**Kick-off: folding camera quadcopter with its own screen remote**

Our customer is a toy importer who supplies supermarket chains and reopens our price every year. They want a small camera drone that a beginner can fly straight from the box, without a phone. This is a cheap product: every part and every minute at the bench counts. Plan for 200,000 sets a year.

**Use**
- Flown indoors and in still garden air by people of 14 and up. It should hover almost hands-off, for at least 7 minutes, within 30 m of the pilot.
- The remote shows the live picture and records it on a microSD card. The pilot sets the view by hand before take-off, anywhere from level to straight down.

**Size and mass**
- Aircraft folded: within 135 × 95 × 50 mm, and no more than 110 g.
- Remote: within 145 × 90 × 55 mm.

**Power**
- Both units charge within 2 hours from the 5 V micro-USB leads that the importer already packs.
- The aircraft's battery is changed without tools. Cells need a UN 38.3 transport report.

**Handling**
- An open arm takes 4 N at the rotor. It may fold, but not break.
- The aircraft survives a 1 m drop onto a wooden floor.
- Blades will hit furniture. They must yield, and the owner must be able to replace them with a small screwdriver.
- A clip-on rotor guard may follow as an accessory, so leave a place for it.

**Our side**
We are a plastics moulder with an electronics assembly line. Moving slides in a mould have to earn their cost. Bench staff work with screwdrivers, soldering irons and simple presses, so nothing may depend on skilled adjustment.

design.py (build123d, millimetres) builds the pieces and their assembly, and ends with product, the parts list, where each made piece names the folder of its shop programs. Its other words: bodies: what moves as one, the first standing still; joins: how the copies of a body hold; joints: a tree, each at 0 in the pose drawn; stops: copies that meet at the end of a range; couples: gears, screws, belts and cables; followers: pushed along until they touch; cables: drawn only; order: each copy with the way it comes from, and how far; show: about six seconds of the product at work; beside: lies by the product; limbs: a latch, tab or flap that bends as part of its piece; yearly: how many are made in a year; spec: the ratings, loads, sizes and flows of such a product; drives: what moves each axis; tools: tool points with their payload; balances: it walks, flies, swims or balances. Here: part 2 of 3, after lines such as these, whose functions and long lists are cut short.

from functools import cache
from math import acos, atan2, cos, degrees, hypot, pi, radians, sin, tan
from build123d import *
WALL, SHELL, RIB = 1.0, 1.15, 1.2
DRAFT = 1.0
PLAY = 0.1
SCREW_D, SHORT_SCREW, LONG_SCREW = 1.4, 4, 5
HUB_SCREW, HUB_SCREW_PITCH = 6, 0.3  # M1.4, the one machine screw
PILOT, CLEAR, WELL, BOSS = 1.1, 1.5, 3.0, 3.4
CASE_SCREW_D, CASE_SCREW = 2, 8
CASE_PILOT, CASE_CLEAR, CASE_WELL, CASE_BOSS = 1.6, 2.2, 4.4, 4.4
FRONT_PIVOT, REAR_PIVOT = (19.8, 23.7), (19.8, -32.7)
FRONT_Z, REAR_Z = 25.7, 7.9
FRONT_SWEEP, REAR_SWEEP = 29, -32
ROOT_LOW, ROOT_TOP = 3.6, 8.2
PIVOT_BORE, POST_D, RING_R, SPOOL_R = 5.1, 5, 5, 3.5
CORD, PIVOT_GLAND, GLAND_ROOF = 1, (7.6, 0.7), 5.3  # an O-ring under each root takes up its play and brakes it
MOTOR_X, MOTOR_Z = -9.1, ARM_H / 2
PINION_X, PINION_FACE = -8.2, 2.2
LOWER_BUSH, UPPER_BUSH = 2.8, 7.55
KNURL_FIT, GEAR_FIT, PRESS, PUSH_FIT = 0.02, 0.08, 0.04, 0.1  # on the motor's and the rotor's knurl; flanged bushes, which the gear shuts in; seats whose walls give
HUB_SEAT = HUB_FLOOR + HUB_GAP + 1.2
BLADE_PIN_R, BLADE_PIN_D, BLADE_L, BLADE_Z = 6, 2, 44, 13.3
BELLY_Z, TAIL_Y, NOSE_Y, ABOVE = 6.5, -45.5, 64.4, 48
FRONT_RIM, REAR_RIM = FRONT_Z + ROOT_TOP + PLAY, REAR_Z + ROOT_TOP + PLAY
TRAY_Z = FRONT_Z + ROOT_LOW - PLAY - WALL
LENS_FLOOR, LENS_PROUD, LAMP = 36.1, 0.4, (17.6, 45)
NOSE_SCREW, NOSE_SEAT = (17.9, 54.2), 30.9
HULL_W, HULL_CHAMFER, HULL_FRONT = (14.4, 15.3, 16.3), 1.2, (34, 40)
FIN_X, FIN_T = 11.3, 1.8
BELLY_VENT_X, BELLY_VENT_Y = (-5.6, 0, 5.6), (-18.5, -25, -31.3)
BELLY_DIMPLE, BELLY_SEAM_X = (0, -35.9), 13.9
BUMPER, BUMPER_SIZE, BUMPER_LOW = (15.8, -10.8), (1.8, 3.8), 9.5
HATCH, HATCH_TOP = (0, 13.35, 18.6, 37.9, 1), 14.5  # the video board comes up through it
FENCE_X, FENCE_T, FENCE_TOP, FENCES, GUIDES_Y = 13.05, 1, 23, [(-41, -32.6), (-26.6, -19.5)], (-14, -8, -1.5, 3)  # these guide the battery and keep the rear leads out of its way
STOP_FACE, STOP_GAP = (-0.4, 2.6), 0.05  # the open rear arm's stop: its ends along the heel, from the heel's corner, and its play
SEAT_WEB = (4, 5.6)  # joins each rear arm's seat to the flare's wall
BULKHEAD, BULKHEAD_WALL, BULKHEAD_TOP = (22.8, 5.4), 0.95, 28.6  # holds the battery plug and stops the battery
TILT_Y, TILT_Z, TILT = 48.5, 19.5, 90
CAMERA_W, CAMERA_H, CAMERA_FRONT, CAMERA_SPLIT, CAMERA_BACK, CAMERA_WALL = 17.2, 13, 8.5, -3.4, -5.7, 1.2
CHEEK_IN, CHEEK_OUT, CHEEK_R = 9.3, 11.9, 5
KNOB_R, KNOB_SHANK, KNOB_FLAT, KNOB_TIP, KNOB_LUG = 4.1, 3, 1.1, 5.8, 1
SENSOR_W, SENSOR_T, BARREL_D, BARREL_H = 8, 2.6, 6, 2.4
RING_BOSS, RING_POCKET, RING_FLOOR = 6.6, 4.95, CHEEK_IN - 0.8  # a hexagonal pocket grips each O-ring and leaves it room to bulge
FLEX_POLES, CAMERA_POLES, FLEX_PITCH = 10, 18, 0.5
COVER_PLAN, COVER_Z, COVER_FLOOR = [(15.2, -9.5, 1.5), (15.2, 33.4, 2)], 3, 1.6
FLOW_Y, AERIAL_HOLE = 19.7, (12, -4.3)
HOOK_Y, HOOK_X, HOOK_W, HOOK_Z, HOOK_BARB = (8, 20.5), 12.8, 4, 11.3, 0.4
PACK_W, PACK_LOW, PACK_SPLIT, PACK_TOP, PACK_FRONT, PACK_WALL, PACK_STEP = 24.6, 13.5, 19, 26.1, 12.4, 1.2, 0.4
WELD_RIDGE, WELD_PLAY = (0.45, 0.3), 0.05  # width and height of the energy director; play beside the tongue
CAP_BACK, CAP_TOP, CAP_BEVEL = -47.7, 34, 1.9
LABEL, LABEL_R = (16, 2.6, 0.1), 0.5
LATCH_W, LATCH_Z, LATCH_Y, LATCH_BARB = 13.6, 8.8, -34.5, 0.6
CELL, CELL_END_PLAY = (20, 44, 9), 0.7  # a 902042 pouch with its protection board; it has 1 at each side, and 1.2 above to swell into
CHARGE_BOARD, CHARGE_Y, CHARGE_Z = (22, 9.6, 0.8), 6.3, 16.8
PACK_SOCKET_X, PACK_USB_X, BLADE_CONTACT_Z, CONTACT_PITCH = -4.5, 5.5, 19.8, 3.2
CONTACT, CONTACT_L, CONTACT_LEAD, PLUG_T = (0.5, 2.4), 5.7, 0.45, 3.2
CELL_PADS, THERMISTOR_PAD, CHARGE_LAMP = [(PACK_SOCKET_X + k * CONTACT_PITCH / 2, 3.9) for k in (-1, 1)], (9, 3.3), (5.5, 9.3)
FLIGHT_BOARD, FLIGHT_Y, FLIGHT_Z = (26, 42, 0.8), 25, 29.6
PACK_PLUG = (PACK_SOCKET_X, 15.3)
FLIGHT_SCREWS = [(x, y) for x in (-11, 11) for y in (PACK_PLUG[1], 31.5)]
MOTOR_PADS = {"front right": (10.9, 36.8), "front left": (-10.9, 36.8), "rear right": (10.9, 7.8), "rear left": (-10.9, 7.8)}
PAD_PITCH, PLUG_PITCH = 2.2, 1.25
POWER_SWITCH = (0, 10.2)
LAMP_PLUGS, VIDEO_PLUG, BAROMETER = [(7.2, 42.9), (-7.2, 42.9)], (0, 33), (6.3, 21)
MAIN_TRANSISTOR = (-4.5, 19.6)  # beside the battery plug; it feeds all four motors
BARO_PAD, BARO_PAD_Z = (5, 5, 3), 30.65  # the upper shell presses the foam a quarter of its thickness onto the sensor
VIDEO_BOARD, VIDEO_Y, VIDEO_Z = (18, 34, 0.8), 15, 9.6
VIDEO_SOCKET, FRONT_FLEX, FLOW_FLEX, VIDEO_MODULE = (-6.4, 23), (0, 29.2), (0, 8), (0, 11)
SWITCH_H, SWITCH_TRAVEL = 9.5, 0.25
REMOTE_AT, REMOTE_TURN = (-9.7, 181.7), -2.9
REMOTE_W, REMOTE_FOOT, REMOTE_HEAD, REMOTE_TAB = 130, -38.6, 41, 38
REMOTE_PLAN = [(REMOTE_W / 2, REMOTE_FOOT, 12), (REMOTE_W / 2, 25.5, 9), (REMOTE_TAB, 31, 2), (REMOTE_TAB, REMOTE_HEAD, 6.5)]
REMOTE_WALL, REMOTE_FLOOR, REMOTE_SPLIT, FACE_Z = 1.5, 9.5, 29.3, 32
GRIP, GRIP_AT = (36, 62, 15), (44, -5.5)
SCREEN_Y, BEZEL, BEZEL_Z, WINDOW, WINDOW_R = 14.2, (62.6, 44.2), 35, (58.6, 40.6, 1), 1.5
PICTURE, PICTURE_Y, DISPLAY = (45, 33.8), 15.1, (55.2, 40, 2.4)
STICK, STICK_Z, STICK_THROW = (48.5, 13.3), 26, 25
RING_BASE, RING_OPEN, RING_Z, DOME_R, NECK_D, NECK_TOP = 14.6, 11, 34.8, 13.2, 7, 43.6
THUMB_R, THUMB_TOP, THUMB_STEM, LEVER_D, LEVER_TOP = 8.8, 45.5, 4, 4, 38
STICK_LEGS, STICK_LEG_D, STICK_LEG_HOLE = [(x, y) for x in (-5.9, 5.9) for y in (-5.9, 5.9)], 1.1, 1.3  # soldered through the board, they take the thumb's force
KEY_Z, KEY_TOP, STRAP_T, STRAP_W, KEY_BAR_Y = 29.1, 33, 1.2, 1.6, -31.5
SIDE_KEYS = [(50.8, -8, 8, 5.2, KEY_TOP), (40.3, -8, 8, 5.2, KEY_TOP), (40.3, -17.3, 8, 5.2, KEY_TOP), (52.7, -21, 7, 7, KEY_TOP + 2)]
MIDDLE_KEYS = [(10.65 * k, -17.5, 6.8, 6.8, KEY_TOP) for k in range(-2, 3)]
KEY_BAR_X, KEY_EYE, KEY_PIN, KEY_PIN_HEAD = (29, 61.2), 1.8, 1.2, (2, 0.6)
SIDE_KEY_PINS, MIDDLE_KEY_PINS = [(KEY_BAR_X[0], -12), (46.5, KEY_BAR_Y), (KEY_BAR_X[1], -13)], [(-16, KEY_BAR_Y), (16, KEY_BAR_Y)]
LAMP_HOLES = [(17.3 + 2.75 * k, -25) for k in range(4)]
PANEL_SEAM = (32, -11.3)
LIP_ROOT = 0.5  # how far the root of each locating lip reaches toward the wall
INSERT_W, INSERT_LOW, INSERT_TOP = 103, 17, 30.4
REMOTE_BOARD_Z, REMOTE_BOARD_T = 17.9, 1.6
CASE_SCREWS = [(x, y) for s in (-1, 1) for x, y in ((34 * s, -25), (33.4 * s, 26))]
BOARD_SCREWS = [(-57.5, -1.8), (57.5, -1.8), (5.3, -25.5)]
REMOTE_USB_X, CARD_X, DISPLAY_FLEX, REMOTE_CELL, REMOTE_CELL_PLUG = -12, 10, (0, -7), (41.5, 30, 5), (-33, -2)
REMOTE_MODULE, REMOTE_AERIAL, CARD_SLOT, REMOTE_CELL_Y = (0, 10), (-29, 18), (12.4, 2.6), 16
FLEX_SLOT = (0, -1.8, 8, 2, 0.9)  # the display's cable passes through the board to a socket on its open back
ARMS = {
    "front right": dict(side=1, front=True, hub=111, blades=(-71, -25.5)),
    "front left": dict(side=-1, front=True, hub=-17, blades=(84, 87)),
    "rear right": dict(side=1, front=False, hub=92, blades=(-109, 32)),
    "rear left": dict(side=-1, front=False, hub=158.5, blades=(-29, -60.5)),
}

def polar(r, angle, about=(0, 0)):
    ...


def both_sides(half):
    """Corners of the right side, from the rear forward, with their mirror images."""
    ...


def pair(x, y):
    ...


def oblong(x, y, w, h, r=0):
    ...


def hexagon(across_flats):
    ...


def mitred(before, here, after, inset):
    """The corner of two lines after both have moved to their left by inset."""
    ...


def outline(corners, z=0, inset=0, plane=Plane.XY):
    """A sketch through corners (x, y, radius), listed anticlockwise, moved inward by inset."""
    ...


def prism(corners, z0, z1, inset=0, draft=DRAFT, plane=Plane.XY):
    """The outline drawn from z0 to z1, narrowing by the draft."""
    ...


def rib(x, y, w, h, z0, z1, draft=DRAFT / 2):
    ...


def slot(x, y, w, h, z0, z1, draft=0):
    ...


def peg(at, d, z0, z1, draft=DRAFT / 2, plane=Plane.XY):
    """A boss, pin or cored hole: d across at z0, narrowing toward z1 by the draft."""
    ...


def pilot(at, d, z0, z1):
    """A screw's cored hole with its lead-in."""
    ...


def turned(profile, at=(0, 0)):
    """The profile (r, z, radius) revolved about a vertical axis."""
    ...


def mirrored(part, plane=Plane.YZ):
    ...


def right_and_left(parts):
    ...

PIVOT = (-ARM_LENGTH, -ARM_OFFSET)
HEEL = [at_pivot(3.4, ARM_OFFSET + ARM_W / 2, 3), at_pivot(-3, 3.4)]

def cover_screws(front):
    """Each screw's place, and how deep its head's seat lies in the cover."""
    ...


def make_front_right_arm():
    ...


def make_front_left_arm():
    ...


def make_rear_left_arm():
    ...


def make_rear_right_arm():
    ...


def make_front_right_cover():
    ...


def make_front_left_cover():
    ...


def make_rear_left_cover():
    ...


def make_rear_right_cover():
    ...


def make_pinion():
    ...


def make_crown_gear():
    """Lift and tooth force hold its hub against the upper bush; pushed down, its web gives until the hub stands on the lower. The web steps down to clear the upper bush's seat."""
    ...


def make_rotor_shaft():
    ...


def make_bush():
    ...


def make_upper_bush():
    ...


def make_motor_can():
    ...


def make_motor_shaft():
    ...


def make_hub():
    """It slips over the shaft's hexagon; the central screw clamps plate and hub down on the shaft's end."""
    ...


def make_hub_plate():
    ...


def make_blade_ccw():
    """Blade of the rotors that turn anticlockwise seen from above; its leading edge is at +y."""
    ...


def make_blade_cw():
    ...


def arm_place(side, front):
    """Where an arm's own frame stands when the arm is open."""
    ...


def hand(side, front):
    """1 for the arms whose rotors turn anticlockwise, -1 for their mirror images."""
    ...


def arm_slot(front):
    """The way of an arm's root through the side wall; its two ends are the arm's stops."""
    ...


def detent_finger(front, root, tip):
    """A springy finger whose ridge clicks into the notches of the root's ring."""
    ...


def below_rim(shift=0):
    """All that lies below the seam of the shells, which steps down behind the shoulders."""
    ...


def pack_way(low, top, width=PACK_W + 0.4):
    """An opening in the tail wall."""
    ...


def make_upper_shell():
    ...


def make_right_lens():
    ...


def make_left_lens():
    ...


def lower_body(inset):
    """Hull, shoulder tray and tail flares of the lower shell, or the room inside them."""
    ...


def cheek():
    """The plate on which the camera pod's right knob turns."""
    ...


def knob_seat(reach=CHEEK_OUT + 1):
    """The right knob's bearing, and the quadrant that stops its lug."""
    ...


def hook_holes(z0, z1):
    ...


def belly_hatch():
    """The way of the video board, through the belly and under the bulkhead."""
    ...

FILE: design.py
def bulkhead():
    """A box between the flight board's rear posts. The battery plug drops into it, and its blades pass through a slot in the wall that stops the battery."""
    (x, y), (width, depth) = PACK_PLUG, BULKHEAD
    with BuildPart() as box:
        add(prism(oblong(0, y, width, depth, 1.5), BULKHEAD_TOP, BELLY_Z + WALL / 2, draft=-DRAFT / 2))
        add([rib(0, y, HATCH[2] - 0.6, depth - 2 * BULKHEAD_WALL, BULKHEAD_TOP, BELLY_Z),
             rib(x, y - depth / 2, CONTACT_PITCH + 1.5, 3, BULKHEAD_TOP, BLADE_CONTACT_Z - CONTACT[1] / 2 - 0.4)], mode=Mode.SUBTRACT)
    return box.part


def lead_fence():
    """Walls and prongs beside the battery; the rear motor's leads run behind them, and the detent's finger works in the gap."""
    spans = [((a + b) / 2, b - a) for a, b in FENCES] + [(y, RIB + 0.2) for y in GUIDES_Y]
    return [rib(FENCE_X, y, FENCE_T, length, FENCE_TOP, BELLY_Z + WALL / 2, -DRAFT / 2) for y, length in spans]


def rear_stop():
    """An angled rib from the flare's wall to the fence; the heel of the open rear arm bears flat on it."""
    corner, end = ((arm_place(1, False) * Pos(x, -y)).position for x, y, _ in HEEL)
    along = (end - corner).normalized()
    behind = Vector(-along.Y, along.X)
    foot, knee = (corner + along * a + behind * STOP_GAP for a in STOP_FACE)
    face = [(foot.X, foot.Y), (knee.X, knee.Y), (FENCE_X, knee.Y)]
    rear = [(FENCE_X, knee.Y - RIB), *[(p.X, p.Y) for p in (mitred(*face, RIB)[0], foot + behind * RIB)]]
    return prism([*face, *rear], REAR_RIM, BELLY_Z + WALL / 2, draft=-DRAFT / 2)


def tail_openings():
    """The ways of the battery and of its latch."""
    return [pack_way(REAR_RIM + 1, PACK_LOW - PLAY), pack_way(REAR_RIM + 1, BELLY_Z - 1, LATCH_W + 1)]


def thumb_notch():
    return peg((0, TAIL_Y - 1.2), 16.4, BELLY_Z - 1, BELLY_Z + WALL + 0.2, 0)


def flex_window(y0=HULL_FRONT[0], y1=HULL_FRONT[1]):
    """Where the front camera's flat cable enters the hull."""
    return rib(0, (y0 + y1) / 2, (CAMERA_POLES + 3) * FLEX_PITCH, y1 - y0, TILT_Z - 3.5, TILT_Z + 3.5, 0)


@cache
def make_lower_shell():
    floor, seat_d, seat_top = BELLY_Z + WALL, POST_D + 2 * CORD, REAR_Z + ROOT_LOW - PLAY
    pivots = [(at, FRONT_RIM, TRAY_Z) for at in pair(*FRONT_PIVOT)] + [(at, REAR_RIM, BELLY_Z) for at in pair(*REAR_PIVOT)]
    with BuildPart() as room:
        add(lower_body(WALL))
        add(rib(0, -24.8, 18.4, 21.5, BELLY_Z, floor + 0.6, 20), mode=Mode.SUBTRACT)
        add([peg(at, seat_d, seat_top, BELLY_Z, -DRAFT / 2) for at in pair(*REAR_PIVOT)], mode=Mode.SUBTRACT)  # seats of the rear arms
        add([rib(*at, *SEAT_WEB, seat_top, BELLY_Z, -DRAFT / 2) for at in pair(REAR_PIVOT[0] + seat_d / 2, REAR_PIVOT[1])], mode=Mode.SUBTRACT)
        add([peg(at, WELL + 2 * WALL, NOSE_SEAT + WALL, TRAY_Z - 1, -DRAFT) for at in pair(*NOSE_SCREW)], mode=Mode.SUBTRACT)
        add([peg(at, BOSS, FLIGHT_Z, BELLY_Z, -DRAFT / 2) for at in FLIGHT_SCREWS], mode=Mode.SUBTRACT)
        # rails and guides of the battery, and catches of the belly cover
        add(right_and_left([rib(8.6, -25.7, RIB, 38.6, PACK_LOW, BELLY_Z, -DRAFT / 2), *[rib(FENCE_X + 3, y, 6, RIB, REAR_RIM - 1, BELLY_Z, -DRAFT / 2) for y in GUIDES_Y],
                            *[rib(HOOK_X + PLAY + 2, y + dy, 4, RIB, HOOK_Z, BELLY_Z, -DRAFT / 2) for y in HOOK_Y for dy in (-1.4, 1.4)]]), mode=Mode.SUBTRACT)
        add(rib(0, LATCH_Y - 0.55, 8, 1, LATCH_Z - PLAY, BELLY_Z, -DRAFT), mode=Mode.SUBTRACT)  # catch of the battery
    with BuildPart() as shell:
        add(lower_body(0))
        add(below_rim(), mode=Mode.INTERSECT)
        add(right_and_left([cheek()]))
        loft([outline(oblong(FIN_X, -27.8, FIN_T + 0.3, 14, 0.6), BELLY_Z + 0.3), outline(oblong(FIN_X, -30, FIN_T - 0.3, 7.5, 0.6), 0)])
        loft([outline(oblong(-FIN_X, -27.8, FIN_T + 0.3, 14, 0.6), BELLY_Z + 0.3), outline(oblong(-FIN_X, -30, FIN_T - 0.3, 7.5, 0.6), 0)])
        add(right_and_left([prism(oblong(*BUMPER, *BUMPER_SIZE, 0.6), REAR_RIM, BUMPER_LOW)]))
        add(room.part, mode=Mode.SUBTRACT)
        add(right_and_left([arm_slot(True), arm_slot(False)]), mode=Mode.SUBTRACT)
        add([bulkhead(), *right_and_left([*lead_fence(), rear_stop()])])
        add([peg(at, POST_D - 0.08, rim, low + WALL / 2, -DRAFT / 2) for at, rim, low in pivots])
        add(right_and_left([detent_finger(False, floor - 0.3, REAR_RIM - 0.2)]))
        add([peg(at, WELL + 0.1, low, rim - 1.2) for at, rim, low in pivots] + [peg(at, WELL, NOSE_SEAT, TRAY_Z - 1, -DRAFT / 2) for at in pair(*NOSE_SCREW)], mode=Mode.SUBTRACT)
        add([peg(at, CLEAR, low, rim + 1, 0) for at, rim, low in pivots] + [peg(at, CLEAR, NOSE_SEAT - 1, FRONT_RIM, 0) for at in pair(*NOSE_SCREW)], mode=Mode.SUBTRACT)
        add([peg(at, BOSS + 0.3, NOSE_SEAT + WALL, FRONT_RIM + 1, -DRAFT) for at in pair(*NOSE_SCREW)], mode=Mode.SUBTRACT)
        add([h for at in FLIGHT_SCREWS for h in pilot(at, PILOT, FLIGHT_Z, FLIGHT_Z - 4)] + [peg(at, 1.9, BELLY_Z, BELLY_Z + 10) for at in FLIGHT_SCREWS], mode=Mode.SUBTRACT)
        add([*tail_openings(), thumb_notch()], mode=Mode.SUBTRACT)
        add([rib(x, -24.8, 4.4, 19, BELLY_Z, BELLY_Z + 0.4, 20) for x in BELLY_VENT_X], mode=Mode.SUBTRACT)
        add([slot(x, y, 1.1, 4, BELLY_Z, floor + 1) for x in BELLY_VENT_X for y in BELLY_VENT_Y if x or y != BELLY_VENT_Y[1]], mode=Mode.SUBTRACT)
        add([peg(BELLY_DIMPLE, 1.4, BELLY_Z, BELLY_Z + 0.2, 30), *[rib(x, -30.8, 0.5, 27, BELLY_Z, BELLY_Z + 0.1, 45) for x in (-BELLY_SEAM_X, BELLY_SEAM_X)]], mode=Mode.SUBTRACT)
        add([belly_hatch(), *hook_holes(BELLY_Z - 0.5, floor + 0.3), flex_window(), slot(0, AERIAL_HOLE[1], 2 * AERIAL_HOLE[0] + 1.8, 1.8, BELLY_Z - 1, floor + 0.5)], mode=Mode.SUBTRACT)
        add(right_and_left([knob_seat()]), mode=Mode.SUBTRACT)
    return shell.part


def cover_windows():
    """Notches in the cover's sides, which run up under the barbs of its hooks."""
    return [rib(s * (HOOK_X + 2), y, 4, 6, HOOK_Z + 0.05, COVER_Z - 1, -DRAFT) for s in (-1, 1) for y in HOOK_Y]


@cache
def make_belly_cover():
    plan, floor = both_sides(COVER_PLAN), COVER_Z + COVER_FLOOR
    barb = [(HOOK_X - 1.2, COVER_Z + 0.5), (HOOK_X + PLAY + HOOK_BARB, COVER_Z + 0.5), (HOOK_X + PLAY + HOOK_BARB, HOOK_Z + 0.4), (HOOK_X - 0.2, HOOK_Z + 1.9), (HOOK_X - 1, HOOK_Z + 1.9)]
    with BuildPart() as cover:
        loft([outline(plan, COVER_Z, 1.3), outline(plan, COVER_Z + 2.2, 0.05), outline(plan, BELLY_Z)], ruled=True)
        loft([outline(plan, floor, 1.85), outline(plan, COVER_Z + 2.6, 1.25), outline(plan, BELLY_Z, 1.2)], ruled=True, mode=Mode.SUBTRACT)
        with BuildSketch(Plane.XY.offset(COVER_Z)):  # flutes
            with Locations((0, 12.7)):
                with GridLocations(2.45, 0, 6, 1):
                    SlotOverall(33, 1.8, rotation=90)
        extrude(amount=0.4, mode=Mode.SUBTRACT)
        add([turned([(0, COVER_Z - 0.8), (3.8, COVER_Z - 0.8), (4.7, COVER_Z), (4.7, floor), (0, floor)], (0, FLOW_Y)),
             *[peg(at, 2.2, COVER_Z + 0.5, COVER_Z - 0.4, 10) for at in pair(5.4, FLOW_Y - 1)], *[rib(0, y, 7.4, 0.8, COVER_Z + 0.1, COVER_Z - 0.3, 10) for y in (-5.3, -6.8)]])
        add([peg((0, FLOW_Y), BARREL_D + 0.2, COVER_Z - 1, floor, 0), *[peg(at, 1.8, COVER_Z - 1, floor + 1, 0) for at in pair(*AERIAL_HOLE)]], mode=Mode.SUBTRACT)
        add([*[slot(x, y, 1, 3.8, COVER_Z, floor + 0.1) for x in (-6.1, 6.1) for y in (-1.5, 6.8, 15.5, 23.8)], *[slot(x, 13.9, 1.6, 1, COVER_Z, floor + 0.1) for x in (-3.7, -1.2, 1.2, 3.7)],
             *[rib(x, -7.2, 0.8, 5.2, COVER_Z - 1, floor + 0.5, 0) for x in (-5, 5)]], mode=Mode.SUBTRACT)
        add(right_and_left([rib(VIDEO_BOARD[0] / 2 - 0.8, VIDEO_Y, RIB, VIDEO_BOARD[1] - 6, VIDEO_Z, floor - 0.1, -DRAFT / 2)]))  # ledges of the video board
        for y in HOOK_Y:
            with BuildPart(mode=Mode.PRIVATE) as hook:
                extrude(outline(barb, -y, plane=Plane.XZ), HOOK_W / 2, both=True)
                add(rib(HOOK_X, y, 5, HOOK_W, COVER_Z, HOOK_Z + 3), mode=Mode.INTERSECT)
            add(right_and_left([hook.part]))
        add(cover_windows(), mode=Mode.SUBTRACT)
    return cover.part


# ---------------------------------------------------------------- cameras

ALONG_Y = Plane((0, 0, 0), x_dir=(1, 0, 0), z_dir=(0, 1, 0))
CAMERA_PLAN = oblong(0, 0, CAMERA_W, CAMERA_H, 2.6)
KNOB_RIM = CHEEK_OUT + PLAY + 1.7


def knob_shank(grow, x0, x1):
    """The round shank with its flat, along x."""
    return peg((0, 0), KNOB_SHANK + grow, x0, x1, 0, Plane.YZ).cut(prism(oblong(-KNOB_FLAT - grow / 2 - 1, 0, 2, 5), x0 - 1, RING_FLOOR, draft=0, plane=Plane.YZ))


@cache
def make_camera_shell():
    inside = CAMERA_FRONT - CAMERA_WALL
    with BuildPart() as shell:
        add(prism(CAMERA_PLAN, CAMERA_SPLIT, CAMERA_FRONT, plane=ALONG_Y))
        fillet(shell.faces().sort_by(Axis.Y)[-1].edges(), 1.4)
        add(peg((0, 0), 9, CAMERA_FRONT - 0.2, CAMERA_FRONT + 0.6, 30, ALONG_Y))
        add(prism(CAMERA_PLAN, CAMERA_SPLIT, inside, CAMERA_WALL, plane=ALONG_Y), mode=Mode.SUBTRACT)
        add(right_and_left([prism(oblong(KNOB_TIP + 1.1, 0, 2.2, 5), -2.4, inside + 0.2, draft=-DRAFT, plane=ALONG_Y)]))  # seats of the knobs
        add(right_and_left([peg((0, 0), RING_BOSS, RING_FLOOR - 0.4, CHEEK_IN - 0.15, 0, Plane.YZ)]))
        add(right_and_left([prism(hexagon(RING_POCKET), RING_FLOOR, CHEEK_IN, draft=0, plane=Plane.YZ)]), mode=Mode.SUBTRACT)
        add([peg((0, 0), BARREL_D + 0.2, inside - 1, CAMERA_FRONT + 1, 0, ALONG_Y), *right_and_left([knob_shank(-PUSH_FIT, KNOB_TIP - 0.5, CAMERA_W)])], mode=Mode.SUBTRACT)
    return shell.part


def make_camera_lid():
    with BuildPart() as lid:
        add(prism(CAMERA_PLAN, CAMERA_SPLIT, CAMERA_BACK, plane=ALONG_Y))
        fillet(lid.faces().sort_by(Axis.Y)[0].edges(), 1.8)
        add(prism(CAMERA_PLAN, CAMERA_SPLIT, CAMERA_SPLIT + 0.9, CAMERA_WALL + 0.05, plane=ALONG_Y))
        add([prism(CAMERA_PLAN, CAMERA_SPLIT + 0.9, CAMERA_BACK + CAMERA_WALL, 2 * CAMERA_WALL + 0.05, plane=ALONG_Y),
             prism(oblong(0, 0, (CAMERA_POLES + 3) * FLEX_PITCH, 1.4, 0.5), CAMERA_BACK - 1, CAMERA_SPLIT, draft=0, plane=ALONG_Y)], mode=Mode.SUBTRACT)
    return lid.part


def make_camera_knob():
    face = CHEEK_OUT + PLAY
    with BuildPart() as knob:
        add(turned([(0, face), (3.2, face), (3.3, KNOB_RIM), (KNOB_R, KNOB_RIM), (KNOB_R, face + 3, 0.5), (2.5, face + 3), (2.2, face + 1.2), (0, face + 1.2)]).rotate(Axis.Y, 90))
        add([knob_shank(0, KNOB_TIP + 0.3, face), knob_shank(-0.5, KNOB_TIP, KNOB_TIP + 0.3)])
        add(prism(oblong(KNOB_SHANK / 2, 0, 2, KNOB_LUG), face - 1.2, face, draft=0, plane=Plane.YZ))
    return knob.part


def o_ring(bore):
    with BuildPart() as ring:
        Torus((bore + CORD) / 2, CORD / 2)
    return ring.part


def make_friction_ring():
    return o_ring(KNOB_SHANK)


def make_pivot_ring():
    return o_ring(POST_D)


def make_camera_module():
    """The sensor's holder lies under z = 0 and the lens barrel stands on it."""
    with BuildPart() as module:
        with BuildSketch():
            Rectangle(SENSOR_W, SENSOR_W)
        extrude(amount=-SENSOR_T)
        add(turned([(0, 0), (BARREL_D / 2, 0), (BARREL_D / 2, BARREL_H - 0.7), (2.1, BARREL_H - 0.7), (1.1, BARREL_H - 1.2), (0, BARREL_H - 1)]))
    return module.part


def make_flow_camera():
    return make_camera_module()


# ---------------------------------------------------------------- battery module

PACK_BACK, CAP_FRONT = CAP_BACK + WALL, TAIL_Y - PLAY
PACK_PLAN = oblong(0, (PACK_FRONT + PACK_BACK) / 2, PACK_W, PACK_FRONT - PACK_BACK, 1.2)
CELL_Y, CELL_RIB_Y = PACK_BACK + PACK_WALL + CELL_END_PLAY + CELL[1] / 2, CHARGE_Y - CHARGE_BOARD[1] / 2 - 0.7
CHARGE_TOP = CHARGE_Z + CHARGE_BOARD[2]
WELD_GAP = WELD_RIDGE[0] * WELD_RIDGE[1] / (PACK_WALL - 2 * WELD_PLAY)
USB = (7.6, 5.4, 2.7)
PACK_SOCKET = (7.4, 6, 4.4)


def pack_ports():
    return [rib(x, PACK_FRONT, w + 0.4, 3, CHARGE_TOP - 0.1, CHARGE_TOP + h + 0.2, 0) for x, (w, _, h) in ((PACK_USB_X, USB), (PACK_SOCKET_X, PACK_SOCKET))]


def weld_tongue(welded):
    """The lid's tongue. As moulded it ends in a ridge, the energy director, whose melt fills the gap under the tongue as the shoulders close."""
    (base, high), outside, end = WELD_RIDGE, PACK_WALL / 2 + WELD_PLAY, PACK_SPLIT - PACK_STEP
    middle, depth = (outside + PACK_WALL) / 2, PACK_STEP + WELD_GAP * welded
    with BuildPart() as tongue:
        if not welded:
            for way, mode in ((-1, Mode.ADD), (1, Mode.SUBTRACT)):
                loft([outline(PACK_PLAN, end, middle + way * base / 2), outline(PACK_PLAN, end - high, middle + way * 0.01)], ruled=True, mode=mode)
        extrude(outline(PACK_PLAN, PACK_SPLIT, outside) - outline(PACK_PLAN, PACK_SPLIT, PACK_WALL), -depth)
    return tongue.part


def pack_half(end, welded=True):
    way = 1 if end > PACK_SPLIT else -1
    with BuildPart() as half:
        add(prism(PACK_PLAN, PACK_SPLIT, end))
        if way > 0:
            add(weld_tongue(welded))
        else:
            add(prism(PACK_PLAN, PACK_SPLIT, PACK_SPLIT - PACK_STEP - WELD_GAP, PACK_WALL / 2), mode=Mode.SUBTRACT)
        add([prism(PACK_PLAN, PACK_SPLIT, end - way * PACK_WALL, PACK_WALL), *pack_ports()], mode=Mode.SUBTRACT)
    return half.part


def make_battery_tray():
    floor = PACK_LOW + PACK_WALL
    with BuildPart() as tray:
        add(pack_half(PACK_LOW))
        add([rib(x, CHARGE_Y, 1.6, CHARGE_BOARD[1] - 3, floor - 0.1, CHARGE_Z) for x in (-10.7, 10.7)])  # ledges of the charge board
        add(rib(0, CELL_RIB_Y, PACK_W - 1, 1.2, floor - 0.1, CHARGE_TOP))
        add(rib(0, LATCH_Y - 2.8, RIB, 4, PACK_LOW + 0.1, LATCH_Z + 2))  # stops the latch before it is overbent
        add(peg(CHARGE_LAMP, 1.6, PACK_LOW - 1, floor + 0.5, 0), mode=Mode.SUBTRACT)  # window of the charging lamp
    return tray.part


def make_battery_lid(welded=True):
    roof = PACK_TOP - PACK_WALL
    with BuildPart() as lid:
        add(pack_half(PACK_TOP, welded))
        add(right_and_left([rib(10.45, CHARGE_Y, 1.3, 4, roof + 0.1, CHARGE_TOP), rib(11, CHARGE_Y, 1.4, 4, roof + 0.1, PACK_SPLIT - PACK_STEP)]))  # these enter the tray and keep the board down
        add(rib(3, CELL_RIB_Y, 7, 1.2, roof + 0.1, PACK_SPLIT + 1))
    return lid.part


def make_battery_cap():
    front, w = CAP_FRONT, PACK_W / 2 + WALL + 0.05
    shape = [(x, -z, r) for x, z, r in both_sides([(LATCH_W / 2, LATCH_Z + 0.2, 0.3), (LATCH_W / 2, PACK_LOW - WALL - 0.05, 0), (w, PACK_LOW - WALL - 0.05, 0.6), (w, CAP_TOP, 1.5)])[::-1]]
    bevel = lambda d: prism([(CAP_BACK - 1, CAP_TOP - CAP_BEVEL - 1 - d), (front + 1, CAP_TOP + front + 1 - CAP_BACK - CAP_BEVEL - d), (CAP_BACK - 1, CAP_TOP + 5)], -20, 20, draft=0, plane=Plane.YZ)
    tongue = [(front - 0.5, LATCH_Z + 0.2), (LATCH_Y, LATCH_Z), (LATCH_Y, LATCH_Z - LATCH_BARB), (LATCH_Y + 0.4, LATCH_Z - LATCH_BARB), (LATCH_Y + 2, LATCH_Z + 0.2), (LATCH_Y + 2, LATCH_Z + 1.05),
              (front - 0.5, LATCH_Z + 1.3)]
    with BuildPart() as room:
        add(prism(shape, front, PACK_BACK, WALL, draft=0, plane=ALONG_Y))
        add(bevel(1.4), mode=Mode.SUBTRACT)
    with BuildPart() as latch:
        add(prism(tongue, -LATCH_W, LATCH_W, draft=0, plane=Plane.YZ))
        add(prism(oblong(0, -LATCH_Z, LATCH_W - 1.4, 6), front - 1, LATCH_Y + 3, plane=ALONG_Y), mode=Mode.INTERSECT)
        add([rib(0, y, w, 0.8, LATCH_Z + 0.4, LATCH_Z - 0.05, 25) for y, w in ((-44.4, 9), (-42.8, 8), (-41.2, 6))])  # thumb grip
    with BuildPart() as cap:
        add(prism(shape, front, CAP_BACK, plane=ALONG_Y))
        add([room.part, bevel(0)], mode=Mode.SUBTRACT)
        add(latch.part)
    return cap.part


def make_label():
    with BuildPart() as label:
        with BuildSketch():
            RectangleRounded(*LABEL[:2], LABEL_R)
        extrude(amount=LABEL[2])
    return label.part


def block(width, length, height, edge=0):
    with BuildPart() as part:
        with BuildSketch():
            Rectangle(width, length)
        extrude(amount=height)
        if edge:
            fillet(part.edges().filter_by(Axis.Y), edge)
    return part.part


def make_cell():
    return block(*CELL, 1.5)


def make_usb_socket():
    """Micro-USB B; the mouth faces +y."""
    with BuildPart() as socket:
        add(block(*USB, 0.7))
        add(prism([(-3.45, -2.35), (3.45, -2.35), (3.45, -1.2), (2.7, -0.5), (-2.7, -0.5), (-3.45, -1.2)], USB[1] / 2 - 3.5, USB[1], draft=0, plane=ALONG_Y), mode=Mode.SUBTRACT)
        add(prism(oblong(0, -1.75, 5, 0.6), -1, USB[1] / 2 - 0.8, draft=0, plane=ALONG_Y))
    return socket.part


def contact_blades(y0, y1, z, size=CONTACT, draft=0):
    return [prism(oblong(x, -z, *size), y0, y1, draft=draft, plane=ALONG_Y) for x in (-CONTACT_PITCH / 2, CONTACT_PITCH / 2)]


def make_pack_socket():
    """Each slot has a funnel that gathers its blade."""
    z, face, (w, h) = BLADE_CONTACT_Z - CHARGE_TOP, PACK_SOCKET[1] / 2, (CONTACT[0] + 0.04, CONTACT[1] + 0.4)
    with BuildPart() as socket:
        add(block(*PACK_SOCKET))
        add([*contact_blades(-2, face, z, (w, h)), *contact_blades(face, face - 0.85, z, (w + 2 * CONTACT_LEAD, h + 2 * CONTACT_LEAD), 30)], mode=Mode.SUBTRACT)
    return socket.part


def make_pack_plug():
    """Hangs under the flight board, in the bulkhead; its two pointed blades face the tail."""
    drop, point = FLIGHT_Z - BLADE_CONTACT_Z, 0.6 - PLUG_T / 2 - CONTACT_L
    with BuildPart() as plug:
        with BuildSketch():
            Rectangle(PACK_SOCKET[0], PLUG_T)
        extrude(amount=-drop - 2)
        add([*contact_blades(point, 0, -drop), *contact_blades(point, point - 0.6, -drop, draft=15)])
    return plug.part


# ---------------------------------------------------------------- boards and small parts

def bare_board(corners, thickness, holes=(), d=0):
    with BuildPart() as board:
        extrude(outline(corners), thickness)
        if holes:
            with Locations(*holes):
                Hole(d / 2)
    return board.part


FLIGHT_PLAN = oblong(0, FLIGHT_Y, *FLIGHT_BOARD[:2], 1.5)
VIDEO_PLAN = oblong(0, VIDEO_Y, *VIDEO_BOARD[:2], 1)
CHARGE_PLAN = oblong(0, CHARGE_Y, *CHARGE_BOARD[:2], 1)


def motor_pad(name, pole):
    """Where a motor's plus (1) or minus (-1) lead is soldered; the left side's pads are the right side's, turned round."""
    x, y = MOTOR_PADS[name]
    return (x, y + pole * ARMS[name]["side"] * PAD_PITCH / 2)


def plug_pole(at, pole, under=False):
    """The plus (1) or minus (-1) pole of a two-pole socket, which is mirrored on a board's underside."""
    return (at[0] + pole * (1 if under else -1) * PLUG_PITCH / 2, at[1])


def make_flight_board():
    return bare_board(FLIGHT_PLAN, FLIGHT_BOARD[2], FLIGHT_SCREWS, CLEAR + 0.1)


def make_video_board():
    return bare_board(VIDEO_PLAN, VIDEO_BOARD[2])


def make_charge_board():
    return bare_board(CHARGE_PLAN, CHARGE_BOARD[2])


def make_barometer():
    return block(2, 2.5, 1)


def make_main_transistor():
    return block(3.3, 3.3, 1)


def make_barometer_pad():
    return block(*BARO_PAD)

def plug_and_socket(poles):
    """A mated, keyed pair of 1.25 pitch, standing upright."""
    with BuildPart() as plug:
        add(block(PLUG_PITCH * poles + 1.75, 3.2, 4.2))
        add(rib(0, 0.2, PLUG_PITCH * poles + 0.9, 2, 4.2, 5.2, 0))
        add(rib(0, -1.6, PLUG_PITCH * poles - 1, 0.8, 1.5, 4.2, 0), mode=Mode.SUBTRACT)
    return plug.part


def make_two_pole_plug():
    return plug_and_socket(2)


def make_four_pole_plug():
    return plug_and_socket(4)


def flat_cable_socket(poles):
    with BuildPart() as socket:
        add(block(poles * FLEX_PITCH + 3, 3.4, 1.2))
        add(rib(0, 1.2, poles * FLEX_PITCH + 0.6, 1, 0.4, 0.8, 0), mode=Mode.SUBTRACT)
    return socket.part


def make_flex_socket():
    return flat_cable_socket(FLEX_POLES)


def make_camera_socket():
    return flat_cable_socket(CAMERA_POLES)


def make_lamp():
    with BuildPart() as lamp:
        add(turned([(0, 0), (1.9, 0), (1.9, 1), (1.5, 1), (1.5, 5.15, 1.45), (0, 5.15)]))
        add([rib(x, 0, 0.5, 0.5, 0, -2.5, 0) for x in (-1.25, 1.25)])
    return lamp.part


def make_switch_body():
    with BuildPart() as body:
        add(block(6, 6, 3.5))
        add([rib(0, y, 9, 0.7, 0, 0.3, 0) for y in (-2.25, 2.25)])
        add(peg((0, 0), 3.6, 2.7 - SWITCH_TRAVEL, 3.5, 0), mode=Mode.SUBTRACT)
    return body.part


def make_switch_button():
    with BuildPart() as button:
        add(peg((0, 0), 3.5, 2.7, SWITCH_H, 0))
        chamfer(button.faces().sort_by(Axis.Z)[-1].edges(), 0.15)
    return button.part


def pan_screw(d, length, point=0.4):
    head, high = 1.9 * d, 0.83 * d
    with BuildPart() as screw:
        add(turned([(0, -length), ((0.5 - point) * d, -length), (d / 2, 2 * point * d - length), (d / 2, 0), (head / 2, 0), (head / 2, high, 0.45 * d), (0, high)]))
        with BuildSketch(Plane.XY.offset(high)):
            Rectangle(1.1 * d, 0.25 * d)
            Rectangle(0.25 * d, 1.1 * d)
        extrude(amount=-0.5 * d, mode=Mode.SUBTRACT)
    return screw.part


def make_short_screw():
    return pan_screw(SCREW_D, SHORT_SCREW)


def make_long_screw():
    return pan_screw(SCREW_D, LONG_SCREW)


def make_hub_screw():
    return pan_screw(SCREW_D, HUB_SCREW, point=0.07)


def make_case_screw():
    return pan_screw(CASE_SCREW_D, CASE_SCREW)


# ---------------------------------------------------------------- remote

REMOTE = both_sides(REMOTE_PLAN)
STICKS = pair(*STICK)
STICK_HOLES = [(x + u, y + v) for x, y in STICKS for u, v in STICK_LEGS]
KEYS = [*SIDE_KEYS, *[(-x, *rest) for x, *rest in SIDE_KEYS], *MIDDLE_KEYS]
KEY_PINS = [*SIDE_KEY_PINS, *[(-x, y) for x, y in SIDE_KEY_PINS], *MIDDLE_KEY_PINS]
REMOTE_BOARD_TOP = REMOTE_BOARD_Z + REMOTE_BOARD_T
CARD_Z = REMOTE_BOARD_TOP - 0.3
FACE_INSIDE = FACE_Z - REMOTE_WALL
LEDGE_Z = BEZEL_Z - WINDOW[2]
INSERT_BACK = REMOTE_FOOT + REMOTE_WALL + 0.4
DOME_FOOT, DOME_RIM, THUMB_FOOT = 3.6, 12.5, NECK_TOP - STICK_Z - 1.5
REMOTE_BOARD_PLAN = both_sides([(REMOTE_W / 2 - 2.6, -34, 8), (REMOTE_W / 2 - 2.6, 23.4, 7), (REMOTE_TAB - 2.6, 28.9, 2), (REMOTE_TAB - 2.6, REMOTE_HEAD - 2.1, 4)])


def key_plan(key):
    x, y, w, h, _ = key
    return oblong(x, y, w, h, w / 2 - 0.05 if w == h == SIDE_KEYS[-1][2] else 2.3)


def front_room(inset, low=REMOTE_SPLIT - 1):
    """Under the face, the bezel and the rings of the sticks."""
    with BuildPart() as room:
        add(prism(REMOTE, low, FACE_Z - inset, inset))
        add(prism(oblong(0, SCREEN_Y, *BEZEL, 3), FACE_Z - 3, LEDGE_Z - WALL + REMOTE_WALL - inset, inset + 0.3, 2))
        add([turned([(0, FACE_Z - 3), (RING_BASE - inset + 0.2, FACE_Z - 3), (RING_BASE - inset, FACE_Z - inset), (RING_OPEN + 0.9 - inset / 3, RING_Z - 0.7 * inset), (0, RING_Z - 0.7 * inset)], at) for at in STICKS])
    return room.part


def insert_recess():
    return rib(0, REMOTE_FOOT, INSERT_W + 0.4, 2 * REMOTE_WALL + 1, REMOTE_SPLIT - 1, INSERT_TOP, 0)


@cache
def make_remote_front(staked=True):
    """As moulded, the pins of the key sets are long and plain; they are heat-staked once the keys are in."""
    head_d, head_h = KEY_PIN_HEAD
    tail = 0 if staked else head_h * (head_d / KEY_PIN) ** 2
    bracket = [(REMOTE_TAB - 3, 28.3), (REMOTE_TAB - 0.2, 28.3, 0.8), (REMOTE_TAB - 0.2, REMOTE_HEAD - 0.2, 6.3), (26.3, REMOTE_HEAD - 0.2, 0.8), (26.3, REMOTE_HEAD - 3), (REMOTE_TAB - 3, REMOTE_HEAD - 3, 3.5)]
    with BuildPart() as shell:
        add(prism(REMOTE, REMOTE_SPLIT, FACE_Z))
        fillet(shell.faces().sort_by(Axis.Z)[-1].edges(), 1.7)
        bezel = oblong(0, SCREEN_Y, *BEZEL, 3)
        loft([outline(bezel, FACE_Z - 0.5, -0.8), outline(bezel, FACE_Z + 0.6, 0), outline(bezel, BEZEL_Z - 0.4, 0.2), outline(bezel, BEZEL_Z, 0.6)], ruled=True)
        add([turned([(0, FACE_Z - 1), (RING_BASE + 0.4, FACE_Z - 1), (RING_BASE + 0.4, FACE_Z - 0.2), (RING_BASE - 1.3, FACE_Z + 0.9, 4), (RING_OPEN + 1, RING_Z, 0.8), (0, RING_Z)], at) for at in STICKS])
        add([peg(at, 11.6, FACE_Z - 0.2, FACE_Z + 2, 28) for at in pair(*SIDE_KEYS[-1][:2])])
        add(right_and_left([prism(bracket, FACE_Z - 1.9, BEZEL_Z - 0.8), prism(bracket, BEZEL_Z - 0.9, BEZEL_Z, 0.6, 10)]))  # corner guards
        with BuildSketch(Plane.XY.offset(FACE_Z - 0.5)):  # seam of the key panel
            seam = oblong(0, PANEL_SEAM[1] - 20, 2 * PANEL_SEAM[0], 40, 3.5)
            add(outline(seam, inset=-0.3))
            add(outline(seam, inset=0.3), mode=Mode.SUBTRACT)
        extrude(amount=1, mode=Mode.SUBTRACT)
        add(front_room(REMOTE_WALL), mode=Mode.SUBTRACT)
        add([peg(at, CASE_BOSS, REMOTE_BOARD_TOP, FACE_INSIDE + 0.2, -DRAFT / 2) for at in CASE_SCREWS + BOARD_SCREWS])
        add([p for at in KEY_PINS for p in (peg(at, 2.4, KEY_Z + STRAP_T, FACE_INSIDE + 0.1, 0), peg(at, KEY_PIN, KEY_Z + STRAP_T, KEY_Z - tail, 0))])
        if staked:
            add([peg(at, head_d, KEY_Z, KEY_Z - head_h, 0) for at in KEY_PINS])
        lips = [(REMOTE_W / 2 - REMOTE_WALL - 0.6, 2, 1, 8), (REMOTE_WALL + 0.6 - REMOTE_W / 2, 2, 1, 8), (-7, REMOTE_HEAD - REMOTE_WALL - 0.6, 16, 1)]
        for (x, y, w, h), outward in zip(lips, (0, 180, 90)):  # lips that locate the rear shell; down to the seam they are one with the wall
            add([rib(x, y, w, h, FACE_INSIDE + 0.1, REMOTE_SPLIT - 1.5), rib(*polar(LIP_ROOT, outward, (x, y)), w, h, FACE_INSIDE + 0.1, REMOTE_SPLIT)])
        add(rib(CARD_X, REMOTE_HEAD - REMOTE_WALL / 2, CARD_SLOT[0] + PLAY, REMOTE_WALL - PLAY, REMOTE_SPLIT + PLAY, CARD_Z + CARD_SLOT[1]))  # tongue over the card's slot
        add([prism(oblong(0, SCREEN_Y, WINDOW[0] + 0.3, WINDOW[1] + 0.3, 1.6), LEDGE_Z, BEZEL_Z + 1, draft=0), prism(oblong(0, PICTURE_Y, *PICTURE), FACE_Z, BEZEL_Z, draft=0)], mode=Mode.SUBTRACT)
        add([peg(at, 2 * RING_OPEN, FACE_Z, RING_Z + 1, 0) for at in STICKS], mode=Mode.SUBTRACT)
        add([prism(key_plan(key), FACE_INSIDE - 0.1, BEZEL_Z, -0.3) for key in KEYS] + [peg(at, 1.1, FACE_INSIDE - 0.1, FACE_Z, 0) for at in LAMP_HOLES], mode=Mode.SUBTRACT)
        add(insert_recess(), mode=Mode.SUBTRACT)
        add([h for at in CASE_SCREWS + BOARD_SCREWS for h in pilot(at, CASE_PILOT, REMOTE_BOARD_TOP, FACE_INSIDE - 0.3)], mode=Mode.SUBTRACT)
    return shell.part


@cache
def rear_body(inset):
    """The tub with its two grips, or the room inside them."""
    with BuildPart() as grip:
        add(prism(oblong(*GRIP_AT, *GRIP), REMOTE_FLOOR + 3.5, inset, inset, 7))
        fillet(grip.faces().sort_by(Axis.Z)[0].edges(), 7 - inset)
    with BuildPart() as body:
        add(prism(REMOTE, REMOTE_SPLIT + 2 * inset, REMOTE_FLOOR + inset, inset - 2 * inset * tan(radians(DRAFT))))
        fillet(body.faces().sort_by(Axis.Z)[0].edges(), 5.5 - inset)
        add(right_and_left([grip.part]))
    return body.part


def charging_port(reach=REMOTE_HEAD + 1):
    """The opening for a micro-USB B plug's body."""
    return prism(oblong(REMOTE_USB_X, -(REMOTE_BOARD_TOP + USB[2] / 2), 12, 8, 0.9), REMOTE_HEAD - 2.2, reach, draft=0, plane=ALONG_Y)


def card_notch():
    """A tongue of the front shell closes it down to a slot for a microSD card, whose end stands 0.9 proud."""
    return rib(CARD_X, REMOTE_HEAD, CARD_SLOT[0], 4.4, CARD_Z, REMOTE_SPLIT + 1, -DRAFT)


def insert_notch():
    half, top = INSERT_W / 2 + 0.15, REMOTE_SPLIT + 1
    shape = both_sides([(half + 0.13, -top), (half, PLAY - INSERT_LOW, 2.1)])
    return prism(shape, REMOTE_FOOT - 1, INSERT_BACK + 0.2, draft=0, plane=ALONG_Y)


@cache
def make_remote_back():
    seat = REMOTE_BOARD_Z - 1.4
    with BuildPart() as room:
        add(rear_body(REMOTE_WALL))
        add([peg(at, CASE_WELL + 2.6, REMOTE_BOARD_Z, -1, -DRAFT / 2) for at in CASE_SCREWS], mode=Mode.SUBTRACT)
        add([rib(x, INSERT_BACK + 1.95, 6, 1.2, REMOTE_SPLIT - 2, 0, -DRAFT / 2) for x in (-48, 0, 48)], mode=Mode.SUBTRACT)  # backs of the edge insert
    with BuildPart() as shell:
        add(rear_body(0))
        add(room.part, mode=Mode.SUBTRACT)
        add([peg(at, CASE_WELL, seat, -1, -DRAFT / 2) for at in CASE_SCREWS] + [peg(at, CASE_CLEAR, seat, REMOTE_BOARD_Z, 0) for at in CASE_SCREWS], mode=Mode.SUBTRACT)
        add(insert_notch(), mode=Mode.SUBTRACT)
        add([charging_port(), card_notch()], mode=Mode.SUBTRACT)
    return shell.part


def make_edge_insert():
    """The blank in the remote's near edge."""
    mid, high = (INSERT_LOW + INSERT_TOP - PLAY) / 2, INSERT_TOP - PLAY - INSERT_LOW
    with BuildPart() as insert:
        add(prism(oblong(0, -mid, INSERT_W, high, 2), REMOTE_FOOT + PLAY, INSERT_BACK, draft=0, plane=ALONG_Y))
        chamfer(insert.faces().sort_by(Axis.Y)[0].edges(), 0.3)
        add([prism(oblong(x, -mid + 1, 5, high - 6), INSERT_BACK, INSERT_BACK + 1.2, draft=0, plane=ALONG_Y) for x in (-INSERT_W / 2 + 1, 0, INSERT_W / 2 - 1)])
    return insert.part


def make_window():
    with BuildPart() as window:
        with BuildSketch():
            RectangleRounded(*WINDOW[:2], WINDOW_R)
        extrude(amount=WINDOW[2])
    return window.part


def make_display():
    return block(*DISPLAY)


def make_remote_cell():
    return block(*REMOTE_CELL, 1.5)


def make_remote_board():
    with BuildPart() as board:
        add(bare_board(REMOTE_BOARD_PLAN, REMOTE_BOARD_T, CASE_SCREWS + BOARD_SCREWS, CASE_CLEAR))
        with Locations(*STICK_HOLES):
            Hole(STICK_LEG_HOLE / 2)
        extrude(outline(oblong(*FLEX_SLOT)), REMOTE_BOARD_T, mode=Mode.SUBTRACT)
    return board.part


def strap_root(key, clear=0):
    """Where a key's strap leaves the bar of its set."""
    (x, y), edge = key[:2], STRAP_W / 2 + clear
    return (x, KEY_BAR_Y + edge) if y < -10 else (KEY_BAR_X[1] - edge if x > 45 else KEY_BAR_X[0] + edge, y)


def key_set(keys, bar, pins):
    """Keys that hang on springy straps from one bar."""
    with BuildPart() as keyset:
        with BuildSketch(Plane.XY.offset(KEY_Z)):
            add(outline(bar))
            with Locations(*pins):
                Circle(KEY_EYE)
            for key in keys:
                (x, y), (rx, ry) = key[:2], strap_root(key)
                with Locations(((x + rx) / 2, (y + ry) / 2)):
                    Rectangle(abs(x - rx) + STRAP_W * 0.9, abs(y - ry) + STRAP_W * 0.9)
            with Locations(*pins):
                Circle((KEY_PIN + PLAY) / 2, mode=Mode.SUBTRACT)
        extrude(amount=STRAP_T)
        for key in keys:
            x, y, w, h, top = key
            plan = key_plan(key)
            loft([outline(plan, KEY_Z), outline(plan, top - 0.5, 0.08), outline(plan, top - 0.15, 0.3), outline(plan, top, 0.7)], ruled=True)
            add(prism(plan, KEY_Z, top - 1.2, 1.2).cut(rib(x, y, 1.2, h, top, KEY_Z - 1)), mode=Mode.SUBTRACT)
    return keyset.part


@cache
def make_right_keys():
    (a, b), y, h = KEY_BAR_X, KEY_BAR_Y, STRAP_W / 2
    bar = [(a - h, -6.5), (a - h, y - h), (b + h, y - h, 7), (b + h, -6.5), (b - h, -6.5), (b - h, y + h, 7 - STRAP_W), (a + h, y + h), (a + h, -6.5)]
    return key_set(SIDE_KEYS, bar, SIDE_KEY_PINS)


def make_left_keys():
    return mirrored(make_right_keys())


def make_middle_keys():
    return key_set(MIDDLE_KEYS, oblong(0, KEY_BAR_Y, 2 * MIDDLE_KEYS[-1][0] + 3, STRAP_W), MIDDLE_KEY_PINS)


def stick_lever(grow, low, top, draft=0):
    """The stick's round lever with its flat; heights count from its pivot."""
    return peg((0, 0), LEVER_D + grow, low, top, draft).cut(rib(0, LEVER_D / 2 + 0.5 + grow / 2, 5, 2, 5.5, top + 1, -draft))


def make_stick_frame():
    """Two-axis thumb stick with its potentiometers and four legs, about its pivot."""
    low, top = REMOTE_BOARD_TOP - STICK_Z, 3
    gate = 2 * (top * tan(radians(STICK_THROW)) + LEVER_D / 2 / cos(radians(STICK_THROW)))
    with BuildPart() as frame:
        add([rib(0, 0, 13, 13, low, top, 0), rib(8, 0, 3, 9, low, top - 0.6, 0), rib(0, 8, 9, 3, low, top - 0.6, 0)])
        add([peg(at, STICK_LEG_D, low, low - REMOTE_BOARD_T - 1.2, 0) for at in STICK_LEGS])
        add([rib(0, 0, 10.6, 10.6, low + 1, top - 0.4, 0), rib(0, 0, gate, gate, 0, top, 0), peg((0, 0), 2.05, -6, 6, 0, Plane.YZ)], mode=Mode.SUBTRACT)
    return frame.part


def make_stick_yoke():
    """The gimbal: it rocks about x in the frame, and the lever about y in it."""
    with BuildPart() as yoke:
        add([rib(0, 0, 10.4, 6, -1.3, 1.3, 0), peg((0, 0), 2, -5.9, 5.9, 0, Plane.YZ)])
        add([rib(0, 0, 7, LEVER_D + 0.1, -2, 2, 0), peg((0, 0), 1.55, -4, 4, 0, Plane.XZ)], mode=Mode.SUBTRACT)
    return yoke.part


def make_stick_lever():
    with BuildPart() as lever:
        add(peg((0, 0), 1.5, -2.9, 2.9, 0, Plane.XZ))
        add(stick_lever(0, -1.5, LEVER_TOP - STICK_Z))
    return lever.part


def make_stick_dome():
    neck, socket = NECK_TOP - STICK_Z, LEVER_TOP - STICK_Z
    with BuildPart() as dome:
        with BuildSketch(Plane.XZ):
            Circle(DOME_R)
            Circle(DOME_R - 1.2, mode=Mode.SUBTRACT)
            add(outline([(0, 6), (LEVER_D / 2 + 1.1, 6), (LEVER_D / 2 + 1.25, socket), (NECK_D / 2 + 2.2, socket - 0.2), (NECK_D / 2 + 0.1, socket + 1.4, 2), (NECK_D / 2, neck), (0, neck)]))
            add(outline([(0, DOME_FOOT), (DOME_RIM, DOME_FOOT), (DOME_RIM, 20), (0, 20)]), mode=Mode.INTERSECT)
        revolve(axis=Axis.Z)
        add([stick_lever(-PRESS, 5.8, socket, DRAFT / 2), *pilot((0, 0), THUMB_STEM - PUSH_FIT, neck, socket + 1.2)], mode=Mode.SUBTRACT)
    return dome.part


def make_stick_cap():
    top, seat = THUMB_TOP - STICK_Z, NECK_TOP - STICK_Z
    stem = THUMB_STEM / 2
    with BuildPart() as cap:
        add(turned([(0, seat), (1, seat), (1, seat - 3), (stem - 0.3, seat - 3), (stem, seat - 2.7), (stem, seat), (5.2, seat), (THUMB_R - 1.1, seat - 0.8), (THUMB_R - 1, THUMB_FOOT),
                    (THUMB_R, THUMB_FOOT), (THUMB_R - 0.1, top - 1.4, 0.3), (5.3, top, 1), (3.2, top, 1), (1.5, top - 0.6, 2), (0, top - 0.6)]))
        groove = prism([(5.3, top - 0.2), (THUMB_R + 0.5, top - 2), (THUMB_R + 0.5, top + 1), (5.3, top + 1)], -0.25, 0.25, draft=0, plane=Plane.XZ)
        with PolarLocations(0, 24):
            add(groove, mode=Mode.SUBTRACT)
        with Locations((0, 0, top)):
            with PolarLocations(4.2, 16):
                Cylinder(0.35, 0.5, mode=Mode.SUBTRACT)
    return cap.part


# ---------------------------------------------------------------- where everything stands

def up(at, z, turn=0):
    return Location((*at, z), (0, 0, turn))


def down(at, z, turn=0):
    return up(at, z, turn) * Location((0, 0, 0), (0, 180, 0))


def heading(arm):
    sweep = FRONT_SWEEP if arm["front"] else REAR_SWEEP
    return sweep if arm["side"] > 0 else 180 - sweep


def point(place, *xyz):
    return [round(v, 3) for v in (place * Location(xyz)).position]


def way(place, *xyz):
    return [round(v, 4) for v in (place * Location(xyz)).position - place.position]


for arm in ARMS.values():
    arm["place"], arm["hand"] = arm_place(arm["side"], arm["front"]), hand(arm["side"], arm["front"])
    arm["motor"] = arm["place"] * Location((MOTOR_X, 0, MOTOR_Z), (0, 90, 0))
    arm["rotor"] = arm["place"] * up((0, 0), 0, arm["hub"] - heading(arm))
    arm["pins"] = [arm["rotor"] * up((0, 0), 0, 180 * k) * up((BLADE_PIN_R, 0), 0, swing) for k, swing in enumerate(arm["blades"])]
    arm["screws"] = [arm["place"] * down(at, seat) for at, seat in cover_screws(arm["front"]).items()]
FOUR = list(ARMS.values())
CAMERA = Location((0, TILT_Y, TILT_Z))
REMOTE_PLACE = up(REMOTE_AT, 0, REMOTE_TURN)
FLIGHT_TOP, VIDEO_TOP = FLIGHT_Z + FLIGHT_BOARD[2], VIDEO_Z + VIDEO_BOARD[2]
LAMP_Z = LENS_FLOOR - WALL - 1
PORT_Y = PACK_FRONT - 0.2
SWITCHES = [up(POWER_SWITCH, FLIGHT_TOP), *[REMOTE_PLACE * up(key[:2], REMOTE_BOARD_TOP, 90 * (key in MIDDLE_KEYS)) for key in KEYS]]
STICK_PLACES = [REMOTE_PLACE * up(at, STICK_Z, 180 if at[0] > 0 else -90) for at in STICKS]

if __name__ == "__main__":
    blade_ccw, blade_cw = make_blade_ccw(), make_blade_cw()
    can, motor_shaft, pinion, crown, shaft, bush = make_motor_can(), make_motor_shaft(), make_pinion(), make_crown_gear(), make_rotor_shaft(), make_bush()
    hub, hub_plate, knob, lamp = make_hub(), make_hub_plate(), make_camera_knob(), make_lamp()
    friction_ring, pivot_ring, upper_bush, hub_screw = make_friction_ring(), make_pivot_ring(), make_upper_bush(), make_hub_screw()
    short_screw, long_screw, case_screw, usb = make_short_screw(), make_long_screw(), make_case_screw(), make_usb_socket()
    switch, button, two_pole, four_pole, flex = make_switch_body(), make_switch_button(), make_two_pole_plug(), make_four_pole_plug(), make_flex_socket()
    stick_frame, yoke, lever, dome, cap = make_stick_frame(), make_stick_yoke(), make_stick_lever(), make_stick_dome(), make_stick_cap()
    assembly = Compound(children=[
        Location() * make_lower_shell(),  # Lower shell-1
        Location() * make_upper_shell(),  # Upper shell-1
        Location() * make_belly_cover(),  # Belly cover-1
        Location() * make_right_lens(),  # Right lens-1
        Location() * make_left_lens(),  # Left lens-1
        *[up(at, LAMP_Z) * lamp for at in pair(*LAMP)],  # Lamp
        ARMS["front right"]["place"] * make_front_right_arm(),  # Front right arm-1
        ARMS["front left"]["place"] * make_front_left_arm(),  # Front left arm-1
        ARMS["rear right"]["place"] * make_rear_right_arm(),  # Rear right arm-1
        ARMS["rear left"]["place"] * make_rear_left_arm(),  # Rear left arm-1
        ARMS["front right"]["place"] * make_front_right_cover(),  # Front right cover-1
        ARMS["front left"]["place"] * make_front_left_cover(),  # Front left cover-1
        ARMS["rear right"]["place"] * make_rear_right_cover(),  # Rear right cover-1
        ARMS["rear left"]["place"] * make_rear_left_cover(),  # Rear left cover-1
        *[a["place"] * up((PIVOT[0], a["hand"] * PIVOT[1]), ROOT_LOW + (PIVOT_GLAND[1] - PLAY) / 2) * pivot_ring for a in FOUR],  # Pivot ring
        *[a["motor"] * can for a in FOUR],  # Motor can
        *[a["motor"] * motor_shaft for a in FOUR],  # Motor shaft
        *[a["motor"] * up((0, 0), PINION_X - MOTOR_X, 180) * pinion for a in FOUR],  # Pinion
        *[a["place"] * crown for a in FOUR],  # Crown gear
        *[a["rotor"] * shaft for a in FOUR],  # Rotor shaft
        *[a["place"] * down((0, 0), LOWER_BUSH) * bush for a in FOUR],  # Bush
        *[a["place"] * up((0, 0), UPPER_BUSH) * upper_bush for a in FOUR],  # Upper bush
        *[a["rotor"] * hub for a in FOUR],  # Hub
        *[a["rotor"] * hub_plate for a in FOUR],  # Hub plate
        *[pin * blade_ccw for a in FOUR if a["hand"] > 0 for pin in a["pins"]],  # Blade CCW
        *[pin * blade_cw for a in FOUR if a["hand"] < 0 for pin in a["pins"]],  # Blade CW
        *[a["rotor"] * up((0, 0), HUB_SEAT) * hub_screw for a in FOUR],  # Hub screw
        *[place * short_screw for a in FOUR for place in a["screws"]],  # Arm screw
        *[down(at, rim - 1.2) * long_screw for pivot, rim in ((FRONT_PIVOT, FRONT_RIM), (REAR_PIVOT, REAR_RIM)) for at in pair(*pivot)],  # Pivot screw
        *[down(at, NOSE_SEAT) * short_screw for at in pair(*NOSE_SCREW)],  # Nose screw
        CAMERA * make_camera_shell(),  # Camera shell-1
        CAMERA * make_camera_lid(),  # Camera lid-1
        *[CAMERA * place * knob for place in (Location(), down((0, 0), 0))],  # Camera knob
        *[CAMERA * Location((x, 0, 0), (0, 90, 0)) * friction_ring for x, _ in pair((RING_FLOOR + CHEEK_IN) / 2, 0)],  # Friction ring
        CAMERA * Location((0, CAMERA_FRONT - CAMERA_WALL, 0), (-90, 0, 0)) * make_camera_module(),  # Camera module-1
        down((0, FLOW_Y), COVER_Z + COVER_FLOOR) * make_flow_camera(),  # Flow camera-1
        up((0, 0), FLIGHT_Z) * make_flight_board(),  # Flight board-1
        *[up(at, FLIGHT_TOP) * short_screw for at in FLIGHT_SCREWS],  # Board screw
        up(BAROMETER, FLIGHT_TOP) * make_barometer(),  # Barometer-1
        up(MAIN_TRANSISTOR, FLIGHT_TOP) * make_main_transistor(),  # Main transistor-1
        up(BAROMETER, BARO_PAD_Z) * make_barometer_pad(),  # Barometer pad-1
        up(PACK_PLUG, FLIGHT_Z) * make_pack_plug(),  # Battery plug-1
        up((0, 0), VIDEO_Z) * make_video_board(),  # Video board-1
        *[place * two_pole for place in (*[up(at, FLIGHT_TOP) for at in LAMP_PLUGS], REMOTE_PLACE * down(REMOTE_CELL_PLUG, REMOTE_BOARD_Z))],  # Two-pole plug
        *[place * four_pole for place in (down(VIDEO_PLUG, FLIGHT_Z), up(VIDEO_SOCKET, VIDEO_TOP, -90))],  # Four-pole plug
        up(FRONT_FLEX, VIDEO_TOP) * make_camera_socket(),  # Camera socket-1
        *[place * flex for place in (down(FLOW_FLEX, VIDEO_Z), REMOTE_PLACE * down(DISPLAY_FLEX, REMOTE_BOARD_Z))],  # Flex socket
        *[place * switch for place in SWITCHES],  # Switch body
        *[place * button for place in SWITCHES],  # Switch button
        Location() * make_battery_tray(),  # Battery tray-1
        Location() * make_battery_lid(),  # Battery lid-1
        Location() * make_battery_cap(),  # Battery cap-1
        Location((0, CAP_BACK + CAP_BEVEL / 2, CAP_TOP - CAP_BEVEL / 2), (45, 0, 0)) * make_label(),  # Label-1
